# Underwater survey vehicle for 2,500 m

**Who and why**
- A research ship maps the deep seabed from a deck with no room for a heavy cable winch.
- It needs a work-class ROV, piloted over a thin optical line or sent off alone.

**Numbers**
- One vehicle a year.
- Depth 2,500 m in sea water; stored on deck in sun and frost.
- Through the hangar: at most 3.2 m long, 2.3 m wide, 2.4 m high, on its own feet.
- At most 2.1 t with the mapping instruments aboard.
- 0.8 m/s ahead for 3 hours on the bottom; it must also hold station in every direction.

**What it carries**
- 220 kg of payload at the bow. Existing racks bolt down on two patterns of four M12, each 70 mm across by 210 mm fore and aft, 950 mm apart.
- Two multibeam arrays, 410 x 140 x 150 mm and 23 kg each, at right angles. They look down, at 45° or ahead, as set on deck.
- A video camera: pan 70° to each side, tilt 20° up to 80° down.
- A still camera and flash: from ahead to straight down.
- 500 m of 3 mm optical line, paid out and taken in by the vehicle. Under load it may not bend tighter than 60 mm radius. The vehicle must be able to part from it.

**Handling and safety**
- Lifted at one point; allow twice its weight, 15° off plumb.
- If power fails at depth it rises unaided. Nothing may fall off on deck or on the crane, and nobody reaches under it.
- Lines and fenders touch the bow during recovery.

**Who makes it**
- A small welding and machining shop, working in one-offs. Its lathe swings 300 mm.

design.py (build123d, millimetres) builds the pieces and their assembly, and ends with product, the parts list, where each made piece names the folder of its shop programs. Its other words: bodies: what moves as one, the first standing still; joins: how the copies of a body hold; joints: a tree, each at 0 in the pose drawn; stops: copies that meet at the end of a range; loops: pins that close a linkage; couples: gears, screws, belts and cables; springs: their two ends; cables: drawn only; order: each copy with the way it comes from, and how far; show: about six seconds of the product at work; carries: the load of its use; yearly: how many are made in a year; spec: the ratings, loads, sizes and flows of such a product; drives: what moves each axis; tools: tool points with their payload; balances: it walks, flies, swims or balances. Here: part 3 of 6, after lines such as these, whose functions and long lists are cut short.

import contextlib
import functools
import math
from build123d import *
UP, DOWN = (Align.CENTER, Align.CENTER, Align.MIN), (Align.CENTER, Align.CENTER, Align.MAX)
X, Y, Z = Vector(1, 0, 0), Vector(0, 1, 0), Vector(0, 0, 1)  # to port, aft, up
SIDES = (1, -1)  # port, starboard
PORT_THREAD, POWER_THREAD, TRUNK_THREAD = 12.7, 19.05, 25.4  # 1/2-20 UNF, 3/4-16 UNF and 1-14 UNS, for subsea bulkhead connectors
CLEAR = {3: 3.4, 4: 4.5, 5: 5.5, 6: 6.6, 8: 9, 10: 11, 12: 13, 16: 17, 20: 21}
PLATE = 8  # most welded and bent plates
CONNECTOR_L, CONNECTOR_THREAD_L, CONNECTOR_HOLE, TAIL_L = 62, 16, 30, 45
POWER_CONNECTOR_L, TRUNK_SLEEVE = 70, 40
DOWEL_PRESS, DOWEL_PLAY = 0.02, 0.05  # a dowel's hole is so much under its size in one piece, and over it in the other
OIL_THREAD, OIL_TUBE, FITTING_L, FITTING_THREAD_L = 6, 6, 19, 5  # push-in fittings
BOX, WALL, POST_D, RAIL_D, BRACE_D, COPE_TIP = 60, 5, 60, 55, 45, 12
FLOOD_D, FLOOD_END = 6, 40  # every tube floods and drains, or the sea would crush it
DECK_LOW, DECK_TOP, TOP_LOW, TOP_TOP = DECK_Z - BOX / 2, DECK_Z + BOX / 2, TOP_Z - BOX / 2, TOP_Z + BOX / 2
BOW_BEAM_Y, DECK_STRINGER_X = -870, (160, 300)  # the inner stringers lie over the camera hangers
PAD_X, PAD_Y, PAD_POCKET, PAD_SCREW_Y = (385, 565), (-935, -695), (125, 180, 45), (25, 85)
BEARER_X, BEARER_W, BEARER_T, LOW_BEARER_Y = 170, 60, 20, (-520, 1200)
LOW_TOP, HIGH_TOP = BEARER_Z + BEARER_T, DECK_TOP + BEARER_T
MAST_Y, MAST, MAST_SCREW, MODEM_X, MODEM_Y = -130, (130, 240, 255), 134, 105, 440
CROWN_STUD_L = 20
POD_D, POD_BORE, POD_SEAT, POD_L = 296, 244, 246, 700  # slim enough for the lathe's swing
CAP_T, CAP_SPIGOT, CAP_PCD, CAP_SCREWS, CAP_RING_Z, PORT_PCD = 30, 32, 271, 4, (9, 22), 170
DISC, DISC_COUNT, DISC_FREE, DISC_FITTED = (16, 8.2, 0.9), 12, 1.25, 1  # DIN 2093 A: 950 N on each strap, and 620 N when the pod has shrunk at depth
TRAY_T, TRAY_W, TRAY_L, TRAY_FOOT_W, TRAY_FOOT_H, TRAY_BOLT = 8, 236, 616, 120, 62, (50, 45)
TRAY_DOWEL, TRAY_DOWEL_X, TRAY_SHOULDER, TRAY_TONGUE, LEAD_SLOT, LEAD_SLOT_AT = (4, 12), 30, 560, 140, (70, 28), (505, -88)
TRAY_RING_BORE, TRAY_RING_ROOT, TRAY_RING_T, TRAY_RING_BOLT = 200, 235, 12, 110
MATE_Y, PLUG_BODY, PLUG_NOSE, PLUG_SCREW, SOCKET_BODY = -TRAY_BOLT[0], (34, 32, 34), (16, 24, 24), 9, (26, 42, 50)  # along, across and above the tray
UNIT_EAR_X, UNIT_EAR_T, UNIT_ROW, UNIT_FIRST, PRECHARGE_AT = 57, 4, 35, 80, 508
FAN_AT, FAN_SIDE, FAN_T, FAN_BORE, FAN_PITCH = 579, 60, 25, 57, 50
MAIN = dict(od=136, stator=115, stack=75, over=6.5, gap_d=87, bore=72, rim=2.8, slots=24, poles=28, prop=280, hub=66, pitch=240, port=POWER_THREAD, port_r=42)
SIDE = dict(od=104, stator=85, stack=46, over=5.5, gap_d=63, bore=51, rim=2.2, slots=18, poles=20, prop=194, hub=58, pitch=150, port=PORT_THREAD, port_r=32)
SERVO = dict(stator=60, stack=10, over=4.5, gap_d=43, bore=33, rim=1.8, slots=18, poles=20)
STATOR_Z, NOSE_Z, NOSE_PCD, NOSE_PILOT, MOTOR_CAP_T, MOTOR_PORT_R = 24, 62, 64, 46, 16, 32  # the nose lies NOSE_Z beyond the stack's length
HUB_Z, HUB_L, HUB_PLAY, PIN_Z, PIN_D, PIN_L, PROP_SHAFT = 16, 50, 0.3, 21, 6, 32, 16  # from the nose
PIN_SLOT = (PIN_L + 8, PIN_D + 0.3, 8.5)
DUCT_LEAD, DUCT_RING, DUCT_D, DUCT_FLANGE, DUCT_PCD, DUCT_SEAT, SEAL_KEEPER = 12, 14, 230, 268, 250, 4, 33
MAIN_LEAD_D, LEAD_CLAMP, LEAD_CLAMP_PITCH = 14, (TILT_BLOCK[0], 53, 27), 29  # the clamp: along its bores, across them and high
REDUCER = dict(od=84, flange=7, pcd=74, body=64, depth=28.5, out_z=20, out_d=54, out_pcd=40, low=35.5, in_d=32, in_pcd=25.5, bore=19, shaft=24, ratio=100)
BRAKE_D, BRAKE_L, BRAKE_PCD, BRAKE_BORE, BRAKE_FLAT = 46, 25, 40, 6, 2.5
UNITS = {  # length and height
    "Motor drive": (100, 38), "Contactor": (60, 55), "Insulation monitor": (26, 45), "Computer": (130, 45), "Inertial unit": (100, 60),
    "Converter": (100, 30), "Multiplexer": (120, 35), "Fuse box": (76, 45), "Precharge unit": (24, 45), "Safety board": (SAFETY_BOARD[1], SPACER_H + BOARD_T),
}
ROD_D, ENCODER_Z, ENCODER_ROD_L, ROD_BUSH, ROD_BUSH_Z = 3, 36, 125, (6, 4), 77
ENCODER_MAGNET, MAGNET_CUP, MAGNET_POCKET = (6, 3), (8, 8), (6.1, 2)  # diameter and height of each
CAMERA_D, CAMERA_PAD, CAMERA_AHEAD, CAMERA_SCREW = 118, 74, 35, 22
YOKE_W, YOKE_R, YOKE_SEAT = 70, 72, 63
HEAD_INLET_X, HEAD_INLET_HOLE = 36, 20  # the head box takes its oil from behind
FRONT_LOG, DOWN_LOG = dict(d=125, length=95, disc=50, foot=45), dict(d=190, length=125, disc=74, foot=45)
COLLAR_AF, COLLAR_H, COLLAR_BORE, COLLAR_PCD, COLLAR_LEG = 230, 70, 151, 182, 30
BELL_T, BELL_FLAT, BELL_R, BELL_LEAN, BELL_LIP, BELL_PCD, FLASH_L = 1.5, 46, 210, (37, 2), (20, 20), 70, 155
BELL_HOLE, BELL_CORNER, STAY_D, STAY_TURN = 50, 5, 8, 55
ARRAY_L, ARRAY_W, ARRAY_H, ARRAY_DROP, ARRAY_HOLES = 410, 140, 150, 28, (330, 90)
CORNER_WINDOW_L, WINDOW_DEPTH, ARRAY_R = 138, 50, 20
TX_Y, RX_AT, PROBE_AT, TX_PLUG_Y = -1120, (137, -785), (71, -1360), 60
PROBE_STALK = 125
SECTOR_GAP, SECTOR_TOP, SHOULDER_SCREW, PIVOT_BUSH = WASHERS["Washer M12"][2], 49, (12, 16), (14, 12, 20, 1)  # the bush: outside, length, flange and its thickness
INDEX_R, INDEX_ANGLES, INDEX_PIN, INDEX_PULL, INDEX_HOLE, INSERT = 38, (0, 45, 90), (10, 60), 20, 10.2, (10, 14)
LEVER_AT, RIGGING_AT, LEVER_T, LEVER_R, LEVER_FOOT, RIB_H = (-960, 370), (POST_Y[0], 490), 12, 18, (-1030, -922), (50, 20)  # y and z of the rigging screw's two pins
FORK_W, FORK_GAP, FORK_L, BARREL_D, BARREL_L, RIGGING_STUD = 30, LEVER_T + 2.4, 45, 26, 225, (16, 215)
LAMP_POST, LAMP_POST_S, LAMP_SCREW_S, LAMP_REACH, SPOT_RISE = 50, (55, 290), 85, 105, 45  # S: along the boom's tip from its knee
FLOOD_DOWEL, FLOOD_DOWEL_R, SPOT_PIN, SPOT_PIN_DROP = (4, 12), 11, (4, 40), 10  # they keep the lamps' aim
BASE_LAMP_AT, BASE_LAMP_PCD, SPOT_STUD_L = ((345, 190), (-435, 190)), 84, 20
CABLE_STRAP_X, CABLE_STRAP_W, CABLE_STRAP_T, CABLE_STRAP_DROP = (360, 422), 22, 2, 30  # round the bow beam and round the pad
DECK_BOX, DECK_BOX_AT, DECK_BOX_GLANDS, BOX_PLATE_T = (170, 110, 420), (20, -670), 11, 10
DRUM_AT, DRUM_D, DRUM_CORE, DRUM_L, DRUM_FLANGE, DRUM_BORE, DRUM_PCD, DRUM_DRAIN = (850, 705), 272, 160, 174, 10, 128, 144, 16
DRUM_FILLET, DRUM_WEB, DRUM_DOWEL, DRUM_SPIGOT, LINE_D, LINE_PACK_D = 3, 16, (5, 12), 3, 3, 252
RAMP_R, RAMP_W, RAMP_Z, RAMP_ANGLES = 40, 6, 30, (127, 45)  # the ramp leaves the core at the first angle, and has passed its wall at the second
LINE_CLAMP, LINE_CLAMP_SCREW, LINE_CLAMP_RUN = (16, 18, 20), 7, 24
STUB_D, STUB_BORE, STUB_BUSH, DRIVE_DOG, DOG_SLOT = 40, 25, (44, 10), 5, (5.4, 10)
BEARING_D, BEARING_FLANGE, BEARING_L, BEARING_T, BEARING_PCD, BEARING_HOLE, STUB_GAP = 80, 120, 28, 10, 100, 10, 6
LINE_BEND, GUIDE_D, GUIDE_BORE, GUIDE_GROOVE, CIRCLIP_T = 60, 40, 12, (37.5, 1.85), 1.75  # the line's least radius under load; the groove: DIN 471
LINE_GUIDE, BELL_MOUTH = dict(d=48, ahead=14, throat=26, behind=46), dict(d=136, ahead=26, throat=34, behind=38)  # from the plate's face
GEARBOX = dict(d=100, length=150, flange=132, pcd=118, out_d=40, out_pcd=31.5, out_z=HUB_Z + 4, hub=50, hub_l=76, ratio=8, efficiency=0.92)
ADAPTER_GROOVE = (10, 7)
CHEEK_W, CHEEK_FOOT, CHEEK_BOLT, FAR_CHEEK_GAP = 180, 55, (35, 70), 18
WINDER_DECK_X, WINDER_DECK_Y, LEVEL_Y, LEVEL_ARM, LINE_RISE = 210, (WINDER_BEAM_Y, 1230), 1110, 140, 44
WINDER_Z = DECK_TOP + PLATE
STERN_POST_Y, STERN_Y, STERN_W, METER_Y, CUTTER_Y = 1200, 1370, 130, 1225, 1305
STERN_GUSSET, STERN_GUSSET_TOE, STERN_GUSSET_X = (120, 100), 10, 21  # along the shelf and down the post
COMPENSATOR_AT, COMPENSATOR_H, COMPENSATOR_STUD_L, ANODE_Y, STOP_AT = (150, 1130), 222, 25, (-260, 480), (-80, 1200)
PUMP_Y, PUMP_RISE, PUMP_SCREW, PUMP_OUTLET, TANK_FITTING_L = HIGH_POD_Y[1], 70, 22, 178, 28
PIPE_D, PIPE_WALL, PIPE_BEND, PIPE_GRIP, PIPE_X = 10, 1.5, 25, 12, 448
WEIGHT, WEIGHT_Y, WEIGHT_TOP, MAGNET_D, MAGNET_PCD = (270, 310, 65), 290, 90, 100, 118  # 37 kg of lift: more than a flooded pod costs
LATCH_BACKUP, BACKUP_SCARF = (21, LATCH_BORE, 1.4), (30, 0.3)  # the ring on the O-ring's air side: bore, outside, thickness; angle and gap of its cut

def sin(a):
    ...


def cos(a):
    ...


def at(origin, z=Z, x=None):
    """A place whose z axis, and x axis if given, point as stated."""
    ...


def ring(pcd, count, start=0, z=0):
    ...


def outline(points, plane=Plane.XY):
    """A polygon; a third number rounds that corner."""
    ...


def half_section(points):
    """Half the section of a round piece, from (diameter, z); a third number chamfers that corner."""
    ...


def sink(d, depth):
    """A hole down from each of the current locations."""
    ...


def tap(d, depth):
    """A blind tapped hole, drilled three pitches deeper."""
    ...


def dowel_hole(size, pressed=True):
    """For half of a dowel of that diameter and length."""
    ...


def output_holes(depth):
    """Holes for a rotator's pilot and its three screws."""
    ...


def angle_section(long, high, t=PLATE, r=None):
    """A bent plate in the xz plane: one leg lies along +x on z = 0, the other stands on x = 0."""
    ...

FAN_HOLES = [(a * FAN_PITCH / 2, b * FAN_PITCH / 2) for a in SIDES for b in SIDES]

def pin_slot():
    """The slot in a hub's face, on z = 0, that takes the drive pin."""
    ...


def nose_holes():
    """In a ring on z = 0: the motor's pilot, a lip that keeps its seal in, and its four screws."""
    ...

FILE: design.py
def make_gearbox_adapter():
    """By four grooves the room between the motor's seal and the gearbox's floods, drains and is rinsed."""
    with BuildPart() as disc:
        revolve(half_section([(0, 0), (GEARBOX["flange"], 0, 0.5), (GEARBOX["flange"], DUCT_RING - 2, 0.5), (GEARBOX["d"] - 20, DUCT_RING - 2), (GEARBOX["d"] - 20, DUCT_RING, 0.5), (0, DUCT_RING)]), Axis.Z)
        nose_holes()
        with Locations(*ring(GEARBOX["pcd"], 4, 45, DUCT_RING)):
            sink(6, DUCT_RING)
        with Locations(*[Pos(0, 0, DUCT_RING) * Rot(0, 0, turn) for turn in (0, 90)]):
            Box(GEARBOX["flange"] + 2, *ADAPTER_GROOVE, align=DOWN, mode=Mode.SUBTRACT)
    return disc.part


RAMP_CENTRE = Vector(cos(RAMP_ANGLES[0]), sin(RAMP_ANGLES[0])) * (DRUM_CORE / 2 - RAMP_R + 0.2) + Z * RAMP_Z


def on_ramp(angle, rise):
    """A place so far over the ramp's floor: x points up from it, and the line runs inward along -y."""
    return Pos(RAMP_CENTRE) * Rot(0, 0, angle) * Pos(RAMP_R + rise, 0)


LINE_CLAMP_PLACE = on_ramp(RAMP_ANGLES[1], LINE_D / 2) * Pos(0, -LINE_CLAMP_RUN, DRUM_WEB - RAMP_Z)


def line_ramp():
    """The room of a round-bottomed groove that dives through the drum's core."""
    start, end = RAMP_ANGLES
    with BuildPart() as groove:
        with BuildSketch(Plane(on_ramp(start, 0) * Rot(90, 0, 0))):
            SlotOverall(RAMP_R, RAMP_W, align=(Align.MIN, Align.CENTER))
        revolve(axis=Axis(RAMP_CENTRE, -Z), revolution_arc=start - end + 10)
        with BuildSketch(Plane.XZ), Locations((on_ramp(end, RAMP_W / 2).position.X, RAMP_Z)):
            Circle(RAMP_W / 2)
            Rectangle(DRUM_CORE, 2 * RAMP_W, align=(Align.MAX, Align.CENTER))
        extrude(amount=-DRUM_D, mode=Mode.INTERSECT)
    return groove.part


def make_drum():
    """Its web is dowelled and bolted to the gearbox's output flange. Fifteen layers at 440 N bend its flanges with 50 MPa. The line's inner end runs down a ramp to a clamp on the web."""
    seat, ramp = GEARBOX["out_z"] - HUB_Z, line_ramp()
    with BuildPart() as drum:
        revolve(half_section([(DRUM_DRAIN, seat), (GEARBOX["out_d"] + 0.1, seat), (GEARBOX["out_d"] + 0.1, 0, 0.5), (DRUM_D, 0, 1), (DRUM_D, DRUM_FLANGE), (DRUM_CORE, DRUM_FLANGE), (DRUM_CORE, DRUM_L - DRUM_FLANGE), (DRUM_D, DRUM_L - DRUM_FLANGE), (DRUM_D, DRUM_L, 1),
                              (DRUM_BORE, DRUM_L, 1), (DRUM_BORE, DRUM_WEB), (DRUM_DRAIN, DRUM_WEB)]), Axis.Z)
        fillet(drum.edges().filter_by(GeomType.CIRCLE).filter_by(lambda edge: round(2 * edge.radius) == DRUM_CORE), DRUM_FILLET)
        add(ramp, mode=Mode.SUBTRACT)
        with Locations(*ring(GEARBOX["out_pcd"], 6, 0, DRUM_WEB)):
            sink(CLEAR[5], DRUM_WEB)
        with Locations(*[at(p, -Z) for p in ring(GEARBOX["out_pcd"], 2, 90, seat)]):
            dowel_hole(DRUM_DOWEL)
        with Locations(LINE_CLAMP_PLACE * Pos(-LINE_CLAMP_SCREW, 0)):
            sink(4, DRUM_WEB)
        with Locations(*ring(DRUM_PCD, 3, 0, DRUM_L)):
            tap(5, 14)
    return drum.part

STUB_END = FAR_CHEEK_GAP + PLATE + BEARING_L - STUB_GAP


def make_drum_end():
    """Centred in the drum's bore. Its hollow stub runs in the far bearing, and by one slot takes the rotary joint's dog along; the joint's shaft has 2.5 of room all round."""
    spigot, stub = DRUM_BORE - 0.1, STUB_D - 0.1
    with BuildPart() as disc:
        revolve(half_section([(STUB_BORE, -DRUM_SPIGOT, 2), (spigot, -DRUM_SPIGOT, 0.5), (spigot, 0), (DRUM_CORE, 0, 0.5), (DRUM_CORE, PLATE, 0.5), (stub, PLATE, 2), (stub, STUB_END, 1), (STUB_BORE, STUB_END)]), Axis.Z)
        with Locations(*ring(DRUM_PCD, 3, 0, PLATE)):
            sink(CLEAR[5], PLATE)
        with Locations(*ring(DRUM_BORE - 28, 3, 60, PLATE)):
            sink(20, PLATE + DRUM_SPIGOT)  # the drum floods and drains here
        with Locations((STUB_D / 2, 0, STUB_END)):
            Box(STUB_D, *DOG_SLOT, align=DOWN, mode=Mode.SUBTRACT)
    return disc.part


def make_drum_bearing():
    """Holds the bush, and the rotary joint in line with it. It finds its place on the stub once both cheeks are bolted down: its screws have 2 of room all round."""
    (seat, long), free = STUB_BUSH, STUB_D + 2
    with BuildPart() as housing:
        revolve(half_section([(seat, 0, 0.5), (BEARING_FLANGE, 0, 0.5), (BEARING_FLANGE, BEARING_T, 0.5), (BEARING_D, BEARING_T), (BEARING_D, BEARING_L, 0.5),
                              (NOSE_PILOT + 0.1, BEARING_L, 0.5), (NOSE_PILOT + 0.1, BEARING_L - 3), (free, BEARING_L - 3), (free, long), (seat, long)]), Axis.Z)
        with Locations(*ring(BEARING_PCD, 4, 45, BEARING_T)):
            sink(BEARING_HOLE, BEARING_T)
        with Locations(*ring(NOSE_PCD, 4, 45, BEARING_L)):
            tap(5, 14)
        with Locations(at((0, 0, BEARING_L - 9), X)):
            Cylinder(FLOOD_D / 2, BEARING_D + 2, mode=Mode.SUBTRACT)
    return housing.part


def make_winder_cheek():
    """One carries the gearbox, the other the drum's bearing."""
    high = DRUM_AT[1] - WINDER_Z
    with BuildPart() as cheek:
        extrude(angle_section(CHEEK_FOOT, high + BEARING_FLANGE / 2), CHEEK_W / 2, both=True)
        with BuildSketch(Plane.YZ):
            with Locations((0, high)):
                Circle(NOSE_PILOT / 2 + 0.2)
                with PolarLocations(NOSE_PCD / 2, 4, 45):
                    Circle(CLEAR[5] / 2)
        extrude(amount=PLATE, mode=Mode.SUBTRACT)
        with Locations(*[(CHEEK_BOLT[0], s * CHEEK_BOLT[1], PLATE) for s in SIDES]):
            sink(CLEAR[8], PLATE)
        with Locations(at((PLATE, 0, high), X, Y)), PolarLocations(BEARING_PCD / 2, 4, 45):
            sink(6, PLATE)
    return cheek.part


def make_level_arm():
    with BuildPart() as arm:
        extrude(angle_section(LEVEL_ARM + 32, LINE_RISE + 32), 32, both=True)
        with Locations(Pos(LEVEL_ARM, 0, PLATE)):
            output_holes(PLATE)
        with Locations(at((PLATE, 0, LINE_RISE), X)):
            sink(GUIDE_D, PLATE)
    return arm.part


def make_stern_shelf():
    with BuildPart() as shelf:
        extrude(angle_section(STERN_Y - STERN_POST_Y + BOX / 2 + 5, LINE_RISE + 45), STERN_W / 2, both=True)
        with Locations(*[(STERN_Y - y, s * UNIT_EAR_X, PLATE) for y in (METER_Y, CUTTER_Y) for s in SIDES]):
            sink(4, PLATE)
        with Locations(at((PLATE, 0, LINE_RISE), X)):
            sink(GUIDE_D, PLATE)
    return shelf.part


def make_stern_gusset():
    """Under the stern shelf: it leads the tether's pull into the post."""
    (long, high), toe = STERN_GUSSET, STERN_GUSSET_TOE
    with BuildPart() as gusset:
        extrude(outline([(0, 0), (0, -high), (toe, -high), (long, -toe), (long, 0)]), PLATE)
    return gusset.part


def flare(bore, start, end, throat=0):
    """Three points (radius, z) of an arc of the line's least radius, which is narrowest at the throat."""
    return [(bore / 2 + LINE_BEND - math.sqrt(LINE_BEND**2 - (z - throat) ** 2), z) for z in (start, (start + end) / 2, end)]


def fairlead(d, ahead, throat, behind):
    """Its whole bore is one arc. Its head lies on a plate at z = 0, and a circlip holds it behind."""
    stem, root, back = (GUIDE_D - 0.1) / 2, GUIDE_GROOVE[0] / 2, -PLATE - 0.2
    bore, groove = flare(GUIDE_BORE, -behind, ahead, -throat), back - GUIDE_GROOVE[1]
    with BuildPart() as lead:
        with BuildSketch(Plane.XZ):
            with BuildLine():
                Polyline(bore[0], (stem - 1, -behind), (stem, 1 - behind), (stem, groove), (root, groove), (root, back), (stem, back), (stem, 0), (d / 2, 0), (d / 2, ahead - 1), (d / 2 - 1, ahead), bore[-1])
                ThreePointArc(*bore)
            make_face()
        revolve(axis=Axis.Z)
    return lead.part


def make_line_guide():
    """In the level arm: it turns the line by up to 42 degrees toward the drum, and 19 toward the meter."""
    return fairlead(**LINE_GUIDE)


def make_bell_mouth():
    """At the stern: the line may leave at up to 90 degrees, to any side."""
    return fairlead(**BELL_MOUTH)


# ---------------------------------------------------------------- bought parts and units


def turned(points):
    with BuildPart() as part:
        revolve(half_section(points), Axis.Z)
    return part.part


def make_screw(d, length):
    """ISO 4762."""
    head = {3: 5.5, 4: 7, 5: 8.5, 6: 10, 8: 13, 10: 16, 12: 18, 20: 30}[d]
    with BuildPart() as screw:
        revolve(half_section([(0, -length), (d, -length, min(0.12 * d, 0.6)), (d, 0), (head, 0), (head, d, 0.08 * d), (0, d)]), Axis.Z)
        with BuildSketch(Plane.XY.offset(d)):
            RegularPolygon(0.41 * d, 6, major_radius=False)
        extrude(amount=-0.55 * d, mode=Mode.SUBTRACT)
    return screw.part


def make_button_screw(d, length):
    """ISO 7380."""
    head, high = 1.75 * d, 0.55 * d
    with BuildPart() as screw:
        revolve(half_section([(0, -length), (d, -length, 0.6), (d, 0), (head, 0), (head, 0.15 * high), (0.85 * head, 0.55 * high), (0.45 * head, high), (0, high)]), Axis.Z)
        with BuildSketch(Plane.XY.offset(high)):
            RegularPolygon(0.31 * d, 6, major_radius=False)
        extrude(amount=-0.6 * high, mode=Mode.SUBTRACT)
    return screw.part


def make_lock_nut(d):
    """ISO 7040."""
    flats, high = {6: (10, 5.2), 8: (13, 6.8), 10: (16, 8.4), 12: (18, 10.8), 16: (24, 14.8), 20: (30, 18)}[d]
    with BuildPart() as nut:
        with BuildSketch():
            RegularPolygon(flats / 2, 6, major_radius=False)
        extrude(amount=high)
        with Locations((0, 0, high)):
            Cone(0.47 * flats, 0.4 * flats, 0.3 * d, align=UP)
        Hole(d / 2)
    return nut.part


def make_washer(bore, outside, thick):
    return turned([(bore, 0), (outside, 0), (outside, thick), (bore, thick)])


def make_o_ring(bore, cord):
    with BuildPart() as seal:
        Torus((bore + cord) / 2, cord / 2)
    return seal.part


def make_backup_ring():
    """Scarf cut, so that it winds into a closed groove."""
    bore, outside, thick = LATCH_BACKUP
    with BuildPart() as backup:
        add(make_washer(bore, outside, thick))
        with Locations(Pos((bore + outside) / 4, 0, thick / 2) * Rot(BACKUP_SCARF[0], 0, 0)):
            Box(outside - bore, 4 * thick, BACKUP_SCARF[1], mode=Mode.SUBTRACT)
    return backup.part


def make_circlip():
    """DIN 471, sprung into its groove; the gap lies at -y."""
    inner = GUIDE_GROOVE[0] / 2
    with BuildPart() as clip:
        with BuildSketch():
            with Locations((0, 1)):
                Circle(inner + 3.4)
            with Locations((0, -inner - 2)):
                RectangleRounded(17, 8, 1.5)
            Circle(inner, mode=Mode.SUBTRACT)
            with Locations((0, -inner)):
                Rectangle(5, 16, mode=Mode.SUBTRACT)
            with Locations(*[(s * 5.5, -inner - 2.5) for s in SIDES]):
                Circle(1.25, mode=Mode.SUBTRACT)
        extrude(amount=CIRCLIP_T)
    return clip.part


def make_shaft_seal(d, outside, wide):
    """The air side lies on z = 0."""
    return turned([(d + 0.4 * wide, 0), (outside, 0, 0.5), (outside, wide, 0.5), (outside - 4, wide), (outside - 4, 0.28 * wide), (d + 0.7 * wide, 0.28 * wide), (d + 0.7 * wide, 0.95 * wide), (d + 0.45 * wide, 0.95 * wide), (d, 0.72 * wide), (d + 0.4 * wide, 0.28 * wide)])


def make_bearing_inner_ring():
    return turned([(25, 0, 0.6), (32, 0), (32, 12), (25, 12, 0.6)])


def make_bearing_outer_ring():
    return turned([(32.4, 0), (47, 0, 0.3), (47, 12, 0.3), (32.4, 12)])


def make_dowel(d, long):
    """ISO 2338."""
    return turned([(0, 0), (d, 0, 0.1 * d), (d, long, 0.1 * d), (0, long)])


def make_threaded_rod(d, long):
    return turned([(0, -long), (d, -long, 0.6), (d, 0), (0, 0)])


def make_spring_stack():
    outside, bore, high = *DISC[:2], DISC_COUNT * DISC_FITTED
    return turned([(bore, 0), *[(outside - 1.5 * (k % 2), k * DISC_FITTED) for k in range(DISC_COUNT + 1)], (bore, high)])


def make_rod_bush():
    return make_washer(ROD_D + 0.03, *ROD_BUSH)


def make_stub_bush():
    return make_washer(STUB_D + 0.1, *STUB_BUSH)


def make_pivot_bush():
    """The flange's inner face is z = 0."""
    bore, (d, long, flange, t) = SHOULDER_SCREW[0] + 0.06, PIVOT_BUSH
    return turned([(bore, t - long), (d, t - long, 0.4), (d, 0), (flange, 0), (flange, t), (bore, t)])


def make_shoulder_screw(d, long):
    """ISO 7379; the shoulder's end is z = 0."""
    with BuildPart() as screw:
        add(on_stud([(d, 0, 0.3), (d, long), (18, long), (18, long + 9, 0.8), (0, long + 9)], 10, 16))
        with BuildSketch(Plane.XY.offset(long + 9)):
            RegularPolygon(3, 6, major_radius=False)
        extrude(amount=-5, mode=Mode.SUBTRACT)
    return screw.part


def fork():
    """A rigging screw's end: its pin lies along x at the origin, its neck toward +z."""
    with BuildPart() as jaw:
        extrude(outline([(-14, -16, 13), (14, -16, 13), (14, FORK_L - 8), (-14, FORK_L - 8)], Plane.YZ), FORK_W / 2, both=True)
        Cylinder(11, FORK_L, align=UP)
        Box(FORK_GAP, FORK_W, 2 * (LEVER_R + 11), mode=Mode.SUBTRACT)
        Cylinder(SHOULDER_SCREW[0] / 2 + 0.05, FORK_W, rotation=(0, 90, 0), mode=Mode.SUBTRACT)
    return jaw.part


def make_rigging_barrel():
    with BuildPart() as barrel:
        add(fork())
        with Locations((0, 0, FORK_L)):
            Cylinder(BARREL_D / 2, BARREL_L, align=UP)
        with BuildSketch(Plane.XY.offset(FORK_L + BARREL_L / 2)):
            RegularPolygon(BARREL_D / 2 + 0.5, 6, major_radius=False)
        extrude(amount=12, both=True)
        with Locations((0, 0, FORK_L + BARREL_L)):
            sink(RIGGING_STUD[0] + 0.1, BARREL_L - 5)
        with Locations(at((0, 0, FORK_L + 10), Y)):
            Cylinder(FLOOD_D / 2, BARREL_D + 2, mode=Mode.SUBTRACT)
    return barrel.part


def make_rigging_fork():
    with BuildPart() as end:
        add(fork())
        with Locations((0, 0, FORK_L)):
            Cylinder(RIGGING_STUD[0] / 2, RIGGING_STUD[1], align=UP)
    return end.part


def make_index_pin():
    d, long = INDEX_PIN
    return turned([(0, -long), (d, -long, 1), (d, 0), (16, 0), (16, 3), (12, 8), (12, 20), (20, 24), (20, 28, 1), (8, 28), (8, 32, 1), (0, 32)])


def make_thread_insert():
    d, long = INSERT
    return turned([(6, -long), (d, -long, 0.8), (d, 0), (6, 0)])


def stator(size):
    """The stack stands on z = 0, with an end winding on each face."""
    d, long, over, bore = size["stator"], size["stack"], size["over"], size["gap_d"]
    coil = d - 2 * size["rim"]
    with BuildPart() as part:
        revolve(half_section([(bore, 0), (bore + 2.6, 0), (bore + 2.6, -over, 1), (coil, -over, 1), (coil, 0), (d, 0, 0.3), (d, long, 0.3), (coil, long), (coil, long + over, 1), (bore + 2.6, long + over, 1), (bore + 2.6, long), (bore, long)]), Axis.Z)
        with PolarLocations(bore / 2, size["slots"]):
            Box(2.4, 1.2, long, align=UP, mode=Mode.SUBTRACT)  # slot mouths
    return part.part


def rotor(size):
    outer, long = size["gap_d"] - 1.2, size["stack"] + 2
    with BuildPart() as part:
        revolve(half_section([(size["bore"], -2, 0.3), (outer, -2), (outer, long), (size["bore"], long, 0.3)]), Axis.Z)
        with Locations((0, 0, -2)):
            with PolarLocations(outer / 2, size["poles"]):
                Box(4, 0.6, long + 2, align=UP, mode=Mode.SUBTRACT)  # between the magnets
    return part.part


def make_main_stator():
    return stator(MAIN)


def make_main_rotor():
    return rotor(MAIN)


def make_side_stator():
    return stator(SIDE)


def make_side_rotor():
    return rotor(SIDE)


def make_servo_stator():
    return stator(SERVO)


def make_servo_rotor():
    return rotor(SERVO)


def make_reducer_housing():
    r = REDUCER
    with BuildPart() as case:
        revolve(half_section([(r["shaft"] + 0.2, -r["depth"]), (r["body"], -r["depth"], 0.8), (r["body"], 0), (r["od"], 0), (r["od"], r["flange"]), (r["body"], r["flange"]), (r["body"], r["out_z"] - 1, 0.8),
                              (r["out_d"] + 0.2, r["out_z"] - 1), (r["out_d"] + 0.2, 2), (r["shaft"] + 0.2, 2)]), Axis.Z)
        with Locations(*ring(r["pcd"], 12, 0, r["flange"])):
            sink(3.5, r["flange"])
    return case.part


def make_reducer_output():
    r = REDUCER
    with BuildPart() as disc:
        revolve(half_section([(r["shaft"] + 0.9, 2.3), (r["out_d"], 2.3, 0.5), (r["out_d"], r["out_z"], 0.5), (r["shaft"] + 0.9, r["out_z"])]), Axis.Z)
        with Locations(*ring(r["out_pcd"], 12, 0, r["out_z"])):
            sink(3, 4.5)
    return disc.part


def make_reducer_input():
    r = REDUCER
    with BuildPart() as shaft:
        revolve(half_section([(r["bore"], -r["low"], 0.4), (r["in_d"], -r["low"]), (r["in_d"], -r["depth"] - 0.4), (r["shaft"], -r["depth"] - 0.4), (r["shaft"], r["out_z"] + 1, 0.5), (r["bore"], r["out_z"] + 1)]), Axis.Z)
        with Locations(*[at(p, -Z) for p in ring(r["in_pcd"], 6, 0, -r["low"])]):
            sink(3, 4.5)
    return shaft.part


def make_brake_body():
    """Its flange bears on z = 0 and it hangs below; a closed rim bridges the disc."""
    with BuildPart() as body:
        revolve(half_section([(11.5, -BRAKE_L), (BRAKE_D, -BRAKE_L, 0.5), (BRAKE_D, 0), (11.5, 0), (11.5, -2), (BRAKE_PCD - 5, -2), (BRAKE_PCD - 5, -6.2), (11.5, -6.2)]), Axis.Z)
        with Locations(*ring(BRAKE_PCD, 3, 90)):
            sink(3.2, BRAKE_L)
    return body.part


def make_brake_disc():
    with BuildPart() as disc:
        revolve(half_section([(0, -10), (10.5, -10), (10.5, -6.1), (33, -6.1), (33, -2.1), (0, -2.1)]), Axis.Z)
        with BuildSketch():
            Circle(BRAKE_BORE / 2)
            with Locations((BRAKE_FLAT, 0)):
                Rectangle(4, 10, align=(Align.MIN, Align.CENTER), mode=Mode.SUBTRACT)
        extrude(amount=-10, mode=Mode.SUBTRACT)
    return disc.part


def make_encoder_magnet():
    return make_washer(0, *ENCODER_MAGNET)


def connector(thread, flats, sleeve, long):
    """A bulkhead connector with its keyed plug and locking sleeve, mated."""
    with BuildPart() as plug:
        add(on_stud([(flats - 3.5, 0), (flats - 3.5, 22), (sleeve, 22, 1), (sleeve, long - 16, 1), (sleeve - 4, long - 16), (sleeve - 10, long), (0, long)], thread, CONNECTOR_THREAD_L))
        with BuildSketch():
            RegularPolygon(flats / 2, 6, major_radius=False)
        extrude(amount=8)
    return plug.part


def make_connector():
    return connector(PORT_THREAD, 19, 22, CONNECTOR_L)


def make_power_connector():
    return connector(POWER_THREAD, 27, 34, POWER_CONNECTOR_L)


def make_trunk_connector():
    return connector(TRUNK_THREAD, 32, TRUNK_SLEEVE, POWER_CONNECTOR_L)


def make_fibre_connector():
    return connector(POWER_THREAD, 24, 22, POWER_CONNECTOR_L)


def make_tray_plug():
    """Stands on the tray, with its nose toward +x."""
    long, _, high = PLUG_BODY
    with BuildPart() as plug:
        Box(*PLUG_BODY, align=UP)
        with Locations(((long + PLUG_NOSE[0]) / 2, 0, high / 2)):
            Box(*PLUG_NOSE)
        chamfer(plug.edges().group_by(Axis.X)[-1], 2)
        with Locations(*[(s * PLUG_SCREW, 0, high) for s in SIDES]):
            sink(CLEAR[4], high)
    return plug.part


def make_tray_socket():
    """Stands on a cap's inner face, with its screw at the origin; one of the cap's dowels clocks it."""
    (deep, wide, high), low = SOCKET_BODY, TRAY_T / 2 - TRAY_BOLT[1]
    with BuildPart() as socket:
        with Locations((PLUG_BODY[1] / 2, low + 0.5)):
            Box(wide, high, deep, align=(Align.MAX, Align.MIN, Align.MIN))
        with Locations((0, low + PLUG_BODY[2] / 2, deep)):
            Box(PLUG_NOSE[1] + 0.6, PLUG_NOSE[2] + 0.6, PLUG_NOSE[0], align=DOWN, mode=Mode.SUBTRACT)
        with Locations((0, 0, deep)):
            sink(CLEAR[6], deep)
            sink(11, deep - TRAY_T)
        with Locations(at((TRAY_DOWEL_X - TRAY_BOLT[0], 0, 0), -Z)):
            dowel_hole(TRAY_DOWEL, pressed=False)
    return socket.part


LEAK_PROBE_L = 14


def make_leak_probe():
    return on_stud([(20, 0), (20, 4), (12, 4), (12, LEAK_PROBE_L, 1), (0, LEAK_PROBE_L)], 8, TRAY_RING_T + 2)


def make_stop_switch():
    return on_stud([(44, 0, 1), (44, 50, 2), (20, 50), (20, 60), (42, 60), (42, 68), (28, 76), (0, 78)], 8, PLATE - 1)


def fitting(thread, thread_l, flats, body, long, bore):
    """A straight fitting: its thread below z = 0, hexagon and body above."""
    with BuildPart() as part:
        revolve(half_section([(0, -thread_l), (thread, -thread_l, 0.6), (thread, 0), (body, 0), (body, long, 1), (0, long)]), Axis.Z)
        with BuildSketch():
            RegularPolygon(flats / 2, 6, major_radius=False)
        extrude(amount=flats / 3)
        if bore:
            Hole(bore / 2)
    return part.part


def make_hose_fitting():
    with BuildPart() as part:
        add(fitting(POWER_THREAD, CONNECTOR_THREAD_L, 24, 20, TANK_FITTING_L, PIPE_D - 2 * PIPE_WALL))
        with Locations((0, 0, TANK_FITTING_L)):
            sink(PIPE_D, PIPE_GRIP)
    return part.part


def make_oil_fitting():
    return fitting(OIL_THREAD, FITTING_THREAD_L, 12, 11.8, FITTING_L, 3)


def make_relief_valve():
    return fitting(POWER_THREAD, CONNECTOR_THREAD_L, 27, 25, 20, 0)


def oil_nipple():
    """A push-in fitting that stands up from each of the current locations."""
    Cylinder(6, FITTING_L, align=UP)


def plug_tail():
    """A mated connector that stands down from each of the current locations."""
    Cylinder(10, TAIL_L - 15, align=DOWN)
    Cylinder(7, TAIL_L, align=DOWN)


def screw_head():
    """A lid screw of a bought unit, on each of the current locations."""
    Cylinder(5, 4, align=UP)
    with Locations((0, 0, 4)):
        sink(5, 3)


def instrument(profile, reach, thread=6, count=2, start=90):
    """A round instrument that stands on z = 0, with tapped holes in its foot and its lead below."""
    with BuildPart() as unit:
        revolve(half_section(profile), Axis.Z)
        plug_tail()
        with Locations(*[at(p, -Z) for p in ring(2 * reach, count, start)]):
            sink(thread, 2 * thread + 2)
    return unit.part


def on_stud(profile, d, length):
    """A round unit that screws in by a stud under z = 0."""
    return turned([(0, -length), (d, -length, 0.8), (d, 0), *profile])


def log_beams(size):
    return [Rot(0, 0, 45 + 90 * k) * Pos(0.285 * size["d"], 0, size["length"] - 0.095 * size["d"]) * Rot(0, 20, 0) for k in range(4)]


def doppler_log(size):
    d, long = size["d"], size["length"]
    rim = long - 0.2 * d
    seam = [(d, rim - 15), (d - 4, rim - 15), (d - 4, rim - 12), (d, rim - 12)]
    with BuildPart() as log:
        add(instrument([(0, 0), (d - 12, 0, 3), (d - 12, 0.3 * long), (d, 0.3 * long, 2), *seam, (d, rim), (0.14 * d, long - 3), (0.12 * d, long - 3), (0.12 * d, long, 1), (0, long)], size["foot"]))
        with Locations(*[place * Pos(0, 0, 10) for place in log_beams(size)]):
            sink(size["disc"] * 0.92, 18)
    return log.part


def make_front_log():
    return doppler_log(FRONT_LOG)


def make_down_log():
    return doppler_log(DOWN_LOG)


def log_face(size):
    return turned([(0, -8), (size["disc"] * 0.92 - 0.1, -8), (size["disc"] * 0.92 - 0.1, 0, 1), (0, 0)])


def make_front_log_face():
    return log_face(FRONT_LOG)


def make_down_log_face():
    return log_face(DOWN_LOG)


def make_scanning_sonar():
    with BuildPart() as sonar:
        with Locations(at((0, -110, 58), Y)):
            add(turned([(0, 0), (104, 0, 6), (104, 108), (108, 108), (108, 122), (104, 122), (104, 150), (110, 150, 2), (110, 235), (84, 262), (0, 268)]))
        Box(70, 130, 30, align=UP)
        with Locations(Pos(0, 5, 58) * Rot(0, 40, 0) * Pos(0, 0, 56)):
            Box(24, 14, 10)  # the band clamp's screw
        plug_tail()
        with Locations(at((0, 45, 0), -Z), at((0, -45, 0), -Z)):
            sink(6, 14)
    return sonar.part


HEAD_GLANDS = [30 * k - 90 for k in range(7)]
HEAD_OIL = [*[at((30, 130, z), Y) for z in (20, 55)], at((HEAD_INLET_X, 0, 0), -Z)]  # to tilt, to pan, and from the deck box


def make_head_junction_box():
    with BuildPart() as box:
        Box(110, 260, 80, align=UP)
        chamfer(box.edges(), 6)
        with Locations((0, 0, 80)):
            Box(84, 230, 5, align=UP)  # lid
        with Locations((0, 0, 85)), GridLocations(66, 70, 2, 4):
            screw_head()
        with Locations(*[(0, y) for y in HEAD_GLANDS]):
            plug_tail()
        with Locations(*HEAD_OIL):
            oil_nipple()
        with Locations(at((0, 115, 0), -Z), at((0, -115, 0), -Z)):
            sink(6, 14)
    return box.part


DECK_GLANDS = [50 + 34 * k for k in range(DECK_BOX_GLANDS)]
DECK_TRUNKS = [at((DECK_BOX[0] / 2, 33, z), X) for z in (205, 255, 305)]  # supply and two for data
DECK_OIL = [at((36 * k - 54, DECK_BOX[1] / 2, 200), Y) for k in range(4)]


def make_deck_junction_box():
    wide, deep, high = DECK_BOX
    with BuildPart() as box:
        Box(wide, deep, high, align=UP)
        fillet(box.edges().filter_by(Axis.Y).group_by(Axis.Z)[-1], 8)
        Box(70, deep + 56, PLATE, align=UP)
        with BuildSketch(Plane.XZ.offset(deep / 2)):
            with Locations((0, high / 2)):
                RectangleRounded(wide - 40, high - 70, 12)
        extrude(amount=-6, mode=Mode.SUBTRACT)  # sunk lid
        with Locations(at((0, -deep / 2, high / 2), -Y, X)), GridLocations(wide - 20, (high - 40) / 4, 2, 5):
            screw_head()
        with Locations(*[at((s * wide / 2, 0, z), -X * s) for s in SIDES for z in DECK_GLANDS]):
            plug_tail()
        with Locations(*DECK_TRUNKS):
            add(turned([(0, 0), (TRUNK_SLEEVE, 0), (TRUNK_SLEEVE, TAIL_L - 15, 1), (TRUNK_SLEEVE - 4, TAIL_L - 15), (TRUNK_SLEEVE - 14, TAIL_L), (0, TAIL_L)]))
        with Locations(*DECK_OIL):
            oil_nipple()
        with Locations(*[(0, s * (deep / 2 + 14), PLATE) for s in SIDES]):
            sink(CLEAR[8], PLATE)
    return box.part


VIDEO_PLUG = Pos(0, 0, -85)


def make_video_camera():
    """Looks along z; its mounting pad lies at -x."""
    d = CAMERA_D
    with BuildPart() as camera:
        revolve(half_section([(0, -85), (d, -85, 8), (d, 115), (d + 6, 115, 2), (d + 6, 135), (0, 135)]), Axis.Z)
        with Locations(at((-CAMERA_PAD, 0, -CAMERA_AHEAD), -X, Y)):
            Box(40, YOKE_W, 24, align=DOWN)
            with Locations(*[(0, s * CAMERA_SCREW) for s in SIDES]):
                sink(8, 12)
        with Locations(VIDEO_PLUG):
            plug_tail()
    return camera.part


def dome(d, high):
    with BuildPart() as glass:
        with BuildSketch(Plane.XZ):
            with BuildLine():
                Polyline((0, high), (0, 0), (d / 2, 0))
                TangentArc((0, high), (d / 2, 0), tangent=(1, 0))
            make_face()
        revolve(axis=Axis.Z)
    return glass.part


def make_video_dome():
    return dome(CAMERA_D - 20, 38)


def make_video_shade():
    d = CAMERA_D + 6
    with BuildPart() as shade:
        revolve(half_section([(d - 24, 0), (d, 0), (d + 8, 44), (d + 2, 44), (d - 8, 8), (d - 24, 8)]), Axis.Z)
        with BuildSketch(Plane.YZ):
            with Locations((0, d / 2 + 7)):
                Circle(d / 2 - 5)
        extrude(amount=d, both=True, mode=Mode.SUBTRACT)  # leaves a petal on each side
    return shade.part


def collar_unit(profile):
    """The still camera or the flash: a neck in the collar below z = 0, and four tapped holes round it."""
    with BuildPart() as unit:
        revolve(half_section([(0, -COLLAR_H - 10), (COLLAR_BORE - 1, -COLLAR_H - 10, 4), (COLLAR_BORE - 1, 0), *profile]), Axis.Z)
        with Locations((0, 0, -COLLAR_H - 10)):
            plug_tail()
        with Locations(*[at(p, -Z) for p in ring(COLLAR_PCD, 4, 45)]):
            sink(8, 14)
    return unit.part


def make_still_camera():
    with BuildPart() as camera:
        add(collar_unit([(206, 0, 2), (206, 16), (166, 112), (0, 112)]))
        with PolarLocations(84, 6, 30), Locations(at((0, 0, 102), (cos(12), 0, sin(12)))):
            screw_head()
        with Locations(at((10, 57, -COLLAR_H - 10), -Z)):
            add(turned([(0, 0), (22, 0), (22, 50, 2), (0, 50)]))  # purge valve
    return camera.part


def make_still_lens_ring():
    with BuildPart() as part:
        revolve(half_section([(0, 0), (176, 0, 2), (176, 26), (196, 30, 3), (204, 76, 3), (150, 76), (150, 73), (144, 73), (144, 76), (116, 76), (108, 52), (0, 52)]), Axis.Z)
        with PolarLocations(99, 6):
            with Locations((0, 0, 36)):
                Box(8, 14, 24, align=UP)  # screw bosses
        with Locations(*ring(178, 6, 0, 76)):
            screw_head()
    return part.part


def make_still_dome():
    return dome(104, 34)


def make_flash_body():
    with BuildPart() as body:
        add(collar_unit([(200, 0, 2), (200, 16), (174, 20), (174, 92), (0, 92)]))
        with Locations(Rot(0, 0, -60) * at((91, 0, 56), X, Y)):
            Box(30, 66, 8, align=DOWN)  # cover strip
            with GridLocations(0, 42, 1, 2):
                screw_head()
    return body.part


def make_flash_head():
    with BuildPart() as head:
        add(turned([(0, 92), (196, 92), (196, 116), (0, 116)]))
        fillet(head.edges().filter_by(GeomType.CIRCLE), 8)
        with Locations(*ring(164, 8, 0, 116)):
            screw_head()
    return head.part


def make_flash_neck():
    with BuildPart() as neck:
        revolve(half_section([(0, 116), (84, 116), (84, FLASH_L, 1), (0, FLASH_L)]), Axis.Z)
        with Locations(*ring(BELL_PCD, 3, 0, FLASH_L)):
            sink(4, 12)
        with Locations((0, 0, FLASH_L - 1)), PolarLocations(48, 3, STAY_TURN):
            Box(16, STAY_D, 32, align=DOWN)  # ribs in line with the reflector's stays
    return neck.part


def make_flash_glass():
    return turned([(0, 0), (48, 0), (48, 70), (36, 86), (0, 92)])


def sonar_array(plug):
    """Long in x; it hangs below z = 0."""
    with BuildPart() as array:
        Box(ARRAY_L, ARRAY_W, ARRAY_H, align=DOWN)
        fillet(array.edges().filter_by(Axis.Z), ARRAY_R)
        fillet(array.edges().group_by(Axis.Z)[0], 6)
        with GridLocations(*ARRAY_HOLES, 2, 2):
            sink(8, 20)
        with Locations(plug):
            Cylinder(16, TAIL_L + 15, align=UP)
    return array.part


def make_transmit_array():
    return sonar_array(Pos(TX_PLUG_Y, 0, 0))


def make_receive_array():
    return sonar_array(at((-ARRAY_L / 2, 0, -50), -X))


def make_sound_speed_probe():
    return on_stud([(30, 0, 2), (30, 30), (20, 34), (20, PROBE_STALK), (0, PROBE_STALK)], 8, PLATE)


def make_probe_head():
    with BuildPart() as head:
        revolve(half_section([(0, 0), (26, 0, 2), (26, 84, 2), (0, 84)]), Axis.Z)
        with Locations(at((0, -14, 70), Y)):
            Cylinder(14, 24, align=UP)
        with Locations(at((0, -14, 70), -Y)):
            sink(20, 2)
        with Locations(*[at((-11, 0, z), -X) for z in (15, 38)]):
            screw_head()
    return head.part


def make_auxiliary_camera():
    return instrument([(0, 0), (64, 0, 3), (64, 105), (70, 105, 2), (70, 125, 2), (44, 125), (40, 119), (0, 119)], 22)


def make_water_probe():
    return instrument([(0, 0), (58, 0, 3), (58, 90, 3), (30, 90), (30, 125, 2), (0, 125)], 22)


def make_flood_lamp():
    """Shines along z; its boss points along -x, and is drilled for the dowel."""
    boss = LAMP_REACH - LAMP_POST / 2
    with BuildPart() as lamp:
        revolve(half_section([(0, -190), (22, -190), (34, -110), (50, -105), (100, -40), (100, 62), (116, 62, 3), (116, 100, 3), (92, 100), (92, 92), (0, 92)]), Axis.Z)
        with Locations(at((-boss, 0, 0), -X)):
            Cylinder(16, boss - 40, align=DOWN)
            sink(8, 20)
        with Locations(at((-boss, 0, FLOOD_DOWEL_R), -X)):
            dowel_hole(FLOOD_DOWEL, pressed=False)
    return lamp.part


def make_flood_lens():
    return dome(90, 22)


def make_spot_lamp():
    """Its stud is drilled and reamed through the post's cross hole, once the lamp is screwed in and aimed."""
    with BuildPart() as lamp:
        revolve(half_section([(0, -100), (18, -100), (26, -62), (66, -50), (66, 66), (74, 66, 2), (74, 100, 2), (56, 100), (56, 94), (0, 94)]), Axis.Z)
        with Locations(at((0, -SPOT_RISE, 0), Y)):
            Cylinder(15, SPOT_RISE - 28, align=UP)
            Cylinder(5, SPOT_STUD_L, align=DOWN)
        with Locations(at((LAMP_POST / 2, -SPOT_RISE - SPOT_PIN_DROP, 0), X)):
            sink(SPOT_PIN[0] - DOWEL_PRESS, LAMP_POST)
    return lamp.part


def make_spot_lens():
    return dome(55, 14)


def make_base_lamp():
    """Shines along z through the floor, on which its flange lies at z = 0."""
    with BuildPart() as lamp:
        revolve(half_section([(0, -70), (60, -70, 4), (60, -PLATE), (100, -PLATE, 1), (100, 0), (64, 0), (64, 40, 2), (56, 40), (56, 34), (0, 34)]), Axis.Z)
        with Locations((0, 0, -70)):
            plug_tail()
        with PolarLocations(BASE_LAMP_PCD / 2, 2, 90):
            sink(CLEAR[6], PLATE)
    return lamp.part


def make_base_lens():
    return dome(55, 14)


def make_mast():
    """An oval fin on a foot; its lead leaves below."""
    wide, long, high = MAST
    with BuildPart() as mast:
        with BuildSketch():
            SlotOverall(long, wide, rotation=90)
        extrude(amount=high)
        with BuildSketch():
            SlotCenterToCenter(2 * MAST_SCREW, 26, rotation=90)
            with Locations(*[(0, s * MAST_SCREW) for s in SIDES]):
                Circle(CLEAR[8] / 2, mode=Mode.SUBTRACT)
        extrude(amount=PLATE)
        Cylinder(8, TAIL_L, align=DOWN)
    return mast.part


def make_aerial():
    with BuildPart() as aerial:
        with BuildSketch():
            SlotOverall(MAST[1] - 30, MAST[0] - 30, rotation=90)
        extrude(amount=37)
        chamfer(aerial.edges().group_by(Axis.Z)[-1], 12)
    return aerial.part


def make_beacon():
    """Its transducer stands in a wire guard."""
    guard, base, high = 86, 60, 136
    with BuildPart() as beacon:
        add(on_stud([(96, 0, 2), (96, base, 1), (76, base), (76, 105), (56, 128), (0, 132)], 16, CROWN_STUD_L))
        revolve(half_section([(guard - 6, high), (guard + 6, high), (guard + 6, high + 4, 1), (guard - 6, high + 4, 1)]), Axis.Z)
        with Locations(*ring(guard, 4, 45, base)):
            Cylinder(2, high - base, align=UP)
    return beacon.part


def make_flasher():
    return on_stud([(52, 0, 2), (52, 80, 2), (36, 80), (36, 115, 8), (0, 115)], 16, CROWN_STUD_L)


def make_modem():
    return on_stud([(84, 0, 2), (84, 50, 3), (62, 56), (62, 112, 14), (0, 112)], 16, CROWN_STUD_L)


OIL_OUTLETS = [Pos(point) for point in ring(76, 7, 0, COMPENSATOR_H)]


def make_compensator():
    high = COMPENSATOR_H
    with BuildPart() as unit:
        add(on_stud([(104, 0, 2), (104, 22), (92, 22), (92, high - 22), (104, high - 22), (104, high, 2), (0, high)], 12, COMPENSATOR_STUD_L))
        with Locations(at((0, 0, high), -Z)):
            plug_tail()
        with Locations(*OIL_OUTLETS):
            oil_nipple()
    return unit.part


def make_ballast_pump():
    with BuildPart() as pump:
        with Locations(at((-140, 0, PUMP_RISE), X)):
            add(turned([(0, 0), (116, 0, 5), (116, 170), (90, 170), (90, 280, 4), (0, 280)]))
        Box(2 * BEARER_X + 40, 70, 12, align=UP)
        Box(200, 50, 30, align=UP)
        with Locations(*[(s * BEARER_X, PUMP_SCREW, 12) for s in SIDES]):
            sink(CLEAR[10], 12)
        with Locations(at((-80, 0, 125), -Z)):
            plug_tail()
        with Locations(at((PUMP_OUTLET, 0, PUMP_RISE), X)):
            Cylinder(10, PUMP_OUTLET - 140, align=DOWN)
            sink(PIPE_D, PIPE_GRIP)
            sink(PIPE_D - 2 * PIPE_WALL, TANK_FITTING_L)
    return pump.part


MAGNET_FLANGE = LOW_TOP - WEIGHT_TOP

def make_drop_magnet():
    """Its pole face is z = 0."""
    with BuildPart() as magnet:
        revolve(half_section([(0, 0), (MAGNET_D, 0, 1), (MAGNET_D, MAGNET_FLANGE), (134, MAGNET_FLANGE), (134, MAGNET_FLANGE + PLATE), (MAGNET_D, MAGNET_FLANGE + PLATE), (MAGNET_D, 55, 3), (0, 55)]), Axis.Z)
        with Locations(*ring(MAGNET_PCD, 4, 45, MAGNET_FLANGE + PLATE)):
            sink(CLEAR[6], PLATE)
        with Locations(at((0, -25, 55), -Z)):
            plug_tail()
    return magnet.part


BATTERY_RECESS = 26


def make_battery():
    """Six modules in a rack that fills the pod between rubber rims, with a recess at each end for the lead and the relief valve."""
    end, d = POD_L / 2 - CAP_SPIGOT, POD_BORE - 1
    modules = [corner for k in range(6) for z in [98 * k - end + 24] for corner in ((d, z), (d - 12, z), (d - 12, z + 90), (d, z + 90))]
    return turned([(0, 4 - end), (180, 4 - end), (180, -end), (d, -end, 2), *modules, (d, end, 2), (180, end), (180, end - BATTERY_RECESS), (0, end - BATTERY_RECESS)])


def cased_unit(long, high, bore=0):
    """A cased unit on z = 0 with an ear to each side; long in x."""
    with BuildPart() as unit:
        Box(long, 2 * UNIT_EAR_X - 16, high, align=UP)
        chamfer(unit.edges().group_by(Axis.Z)[-1], 3)
        Box(20, 2 * UNIT_EAR_X + 12, UNIT_EAR_T, align=UP)
        with Locations(*[(0, s * UNIT_EAR_X, UNIT_EAR_T) for s in SIDES]):
            sink(CLEAR[4], UNIT_EAR_T)
        if bore:
            with Locations(at((long / 2, 0, LINE_RISE - PLATE), X)):
                sink(bore, long)
            with Locations(at((0, 20, high), -Z)):
                plug_tail()
    return unit.part


def make_motor_drive():
    return cased_unit(*UNITS["Motor drive"])


def make_contactor():
    return cased_unit(*UNITS["Contactor"])


def make_precharge_unit():
    return cased_unit(*UNITS["Precharge unit"])


def make_computer():
    return cased_unit(*UNITS["Computer"])


def make_inertial_unit():
    return cased_unit(*UNITS["Inertial unit"])


def make_converter():
    return cased_unit(*UNITS["Converter"])


def make_multiplexer():
    return cased_unit(*UNITS["Multiplexer"])


def make_insulation_monitor():
    return cased_unit(*UNITS["Insulation monitor"])


def make_fuse_box():
    return cased_unit(*UNITS["Fuse box"])


def make_fan():
    with BuildPart() as fan:
        with BuildSketch():
            RectangleRounded(FAN_SIDE, FAN_SIDE, 4)
            Circle(FAN_BORE / 2, mode=Mode.SUBTRACT)
            with Locations(*FAN_HOLES):
                Circle(2.15, mode=Mode.SUBTRACT)
        extrude(amount=FAN_T)
        Cylinder(15.5, FAN_T - 1, align=UP)
        with PolarLocations(22, 3):
            Box(14, 4, 3, align=UP)  # struts
        with PolarLocations(21, 7), Locations(Pos(0, 0, 14) * Rot(45, 0, 0)):
            Box(12, 17, 1.2)  # blades
    return fan.part


def make_line_meter():
    """Both ends of its bore are flared to the line's least radius."""
    long, bore, throat = 80, 6, 14
    arc = flare(bore, throat, long / 2, throat)
    with BuildPart() as mouth:
        with BuildSketch(Plane.XZ):
            with BuildLine():
                Polyline(arc[0], (0, throat), (0, long / 2), arc[-1])
                ThreePointArc(*arc)
            make_face()
        revolve(axis=Axis.Z)
    with BuildPart() as meter:
        add(cased_unit(long, 70, bore))
        with Locations(*[at((0, 0, LINE_RISE - PLATE), X * s) for s in SIDES]):
            add(mouth.part, mode=Mode.SUBTRACT)
    return meter.part


def make_line_cutter():
    return cased_unit(50, 80, GUIDE_BORE + 2)


def make_line():
    """505 m of 3 mm fibre, wound."""
    near, far = DRUM_FLANGE + 0.2, DRUM_L - DRUM_FLANGE - 0.2
    return turned([(DRUM_CORE, near, DRUM_FILLET), (LINE_PACK_D, near), (LINE_PACK_D, far), (DRUM_CORE, far, DRUM_FILLET)])


def make_line_clamp():
    """The line passes along y, over the origin."""
    long, wide, high = LINE_CLAMP
    with BuildPart() as clamp:
        with Locations((-LINE_CLAMP_SCREW / 2, 0)):
            Box(wide, long, high, align=UP)
        with Locations(at((0, long / 2, RAMP_Z - DRUM_WEB), Y)):
            sink(LINE_D, long)
        with Locations((-LINE_CLAMP_SCREW, 0, high)):
            sink(CLEAR[4], high)
    return clamp.part


GEARBOX_PLUG, GEARBOX_OIL = [at((0, 0, z), X) * Pos(0, 0, GEARBOX["d"] / 2 - 2) for z in (-115, -50)]
GEARBOX_HUB_Z = HUB_Z - DUCT_RING - GEARBOX["length"]


def make_gearbox_case():
    """Bolts to a cheek as a motor does: its nose is z = 0. The brake acts on its input."""
    g, back = GEARBOX, -GEARBOX["length"]
    wall = GEARBOX_HUB_Z + g["hub_l"] + 0.2
    with BuildPart() as case:
        revolve(half_section([(g["hub"] + 0.2, back), (g["d"] - 19.9, back), (g["d"] - 19.9, back - 2), (g["flange"], back - 2, 0.5), (g["flange"], back + PLATE, 0.5), (g["d"], back + PLATE), (g["d"], 0, 4), (NOSE_PILOT, 0),
                              (NOSE_PILOT, 6, 0.5), (g["out_d"] + 0.2, 6), (g["out_d"] + 0.2, wall), (g["hub"] + 0.2, wall)]), Axis.Z)
        with PolarLocations(NOSE_PCD / 2, 4, 45):
            sink(5, 12)
        with Locations(*ring(g["pcd"], 4, 45, back + PLATE)):
            sink(CLEAR[6], PLATE + 2)
        with Locations(GEARBOX_PLUG * Rot(180, 0, 0)):
            plug_tail()
        with Locations(GEARBOX_OIL):
            oil_nipple()
    return case.part


def make_gearbox_output():
    g = GEARBOX
    low = GEARBOX_HUB_Z + g["hub_l"] + 0.2
    with BuildPart() as flange:
        revolve(half_section([(0, low), (g["out_d"], low), (g["out_d"], g["out_z"], 0.5), (0, g["out_z"])]), Axis.Z)
        with Locations(*ring(g["out_pcd"], 6, 0, g["out_z"])):
            sink(5, 12)
        with Locations(*ring(g["out_pcd"], 2, 90, g["out_z"])):
            dowel_hole(DRUM_DOWEL, pressed=False)
    return flange.part


def make_gearbox_input():
    """Takes the motor's shaft and its drive pin as a propeller does; the bore floods by its empty keyway."""
    with BuildPart() as hub:
        add(make_washer(PROP_SHAFT + 0.1, GEARBOX["hub"], GEARBOX["hub_l"]))
        with Locations((PROP_SHAFT / 2, 0)):
            Box(5, 5, GEARBOX["hub_l"], align=UP, mode=Mode.SUBTRACT)
        extrude(pin_slot(), PIN_SLOT[2], dir=Z, mode=Mode.SUBTRACT)
    return hub.part


JOINT_FLANGE_T, JOINT_SHAFT_L = 14, 18


def make_rotary_joint_body():
    """Its flange's face is z = 0."""
    with BuildPart() as body:
        revolve(half_section([(0, -70), (46, -70, 3), (46, -JOINT_FLANGE_T), (BEARING_D, -JOINT_FLANGE_T, 1), (BEARING_D, 0), (NOSE_PILOT, 0), (NOSE_PILOT, 2), (20.2, 2), (20.2, -29.8), (30.2, -29.8), (30.2, -40), (0, -40)]), Axis.Z)
        with Locations((0, 0, -70)):
            plug_tail()
        with PolarLocations(NOSE_PCD / 2, 4, 45):
            sink(CLEAR[5], JOINT_FLANGE_T)
    return body.part


def make_rotary_joint_rotor():
    with BuildPart() as shaft:
        revolve(half_section([(0, -39.8), (30, -39.8), (30, -30), (20, -30), (20, JOINT_SHAFT_L, 1), (0, JOINT_SHAFT_L)]), Axis.Z)
        with Locations(at((0, 0, STUB_GAP + DOG_SLOT[1] / 2), X)):
            Cylinder(DRIVE_DOG / 2, STUB_D / 2 - 1, align=UP)
    return shaft.part


def make_anode():
    return on_stud([(70, 0, 2), (60, 28, 4), (0, 28)], 10, BEARER_T - 4)


def make_small_anode():
    return on_stud([(24, 0, 0.5), (24, 28, 3), (0, 28)], 8, 10)


def make_lead_clamp():
    """Bores along x for a main thruster's cable, at +y, and for its oil hose."""
    long, _, high = LEAD_CLAMP
    with BuildPart() as clamp:
        Box(*LEAD_CLAMP, align=UP)
        for s, d in zip(SIDES, (MAIN_LEAD_D, OIL_TUBE)):
            with Locations(at((long / 2, s * LEAD_CLAMP_PITCH / 2, high / 2), X)):
                sink(d, long)
        with Locations((0, 0, high)):
            sink(CLEAR[8], high)
    return clamp.part


def cable_strap(span):
    """Drawn in y and z: round a deck member from y to y, and under the cables that hang below its front edge."""
    (front, back), low = span, DECK_LOW - CABLE_STRAP_DROP
    loop = lambda t: outline([(front - t, low - t, 12 + t), (front + BOX - 10 + t, low - t, 12 + t), (front + BOX - 2 + t, DECK_LOW - t), (back + t, DECK_LOW - t), (back + t, DECK_TOP + t), (front - t, DECK_TOP + t)])
    with BuildPart() as strap:
        with BuildSketch():
            add(loop(CABLE_STRAP_T))
            add(loop(0), mode=Mode.SUBTRACT)
        extrude(amount=CABLE_STRAP_W / 2, both=True)
    return strap.part


def make_beam_strap():
    return cable_strap((BOW_BEAM_Y - BOX / 2, BOW_BEAM_Y + BOX / 2))


def make_pad_strap():
    return cable_strap(PAD_Y)


# ---------------------------------------------------------------- putting it together

PLACES, SCREWS, HOUSINGS, BODIES = {}, {}, {}, {"frame": []}  # HOUSINGS: bench, connector and oil fitting of each motor and rotator
JOINS, JOINTS, STOPS, LOOPS, SPRINGS, COUPLES, DRIVES = [], [], [], [], [], [], []
CONNECTORS = {PORT_THREAD: "Connector", POWER_THREAD: "Power connector", TRUNK_THREAD: "Data connector"}
CONNECTOR_LS = {PORT_THREAD: CONNECTOR_L, POWER_THREAD: POWER_CONNECTOR_L, TRUNK_THREAD: POWER_CONNECTOR_L}
HOME, FLIP, PLAIN, WIDE, THICK = Location(), Rot(180, 0, 0), "Washer", "Wide washer", "Thick washer"


def pointing(place, way=Z):
    """A direction of that place, as the frame round it sees it."""
    return (place * Pos(way)).position - place.position


def xyz(vector):
    return [round(value, 4) + 0 for value in Vector(vector)]


def in_side_view(x):
    """For a plate that is drawn in y and z."""
    return at((x, 0, 0), X, Y)


def in_front_view(side, y, thick=0):
    """For a piece that is drawn in x and z to port, from y aft; it is turned over for starboard."""
    return at((0, y + thick * (side > 0), 0), -Y * side, X * side)
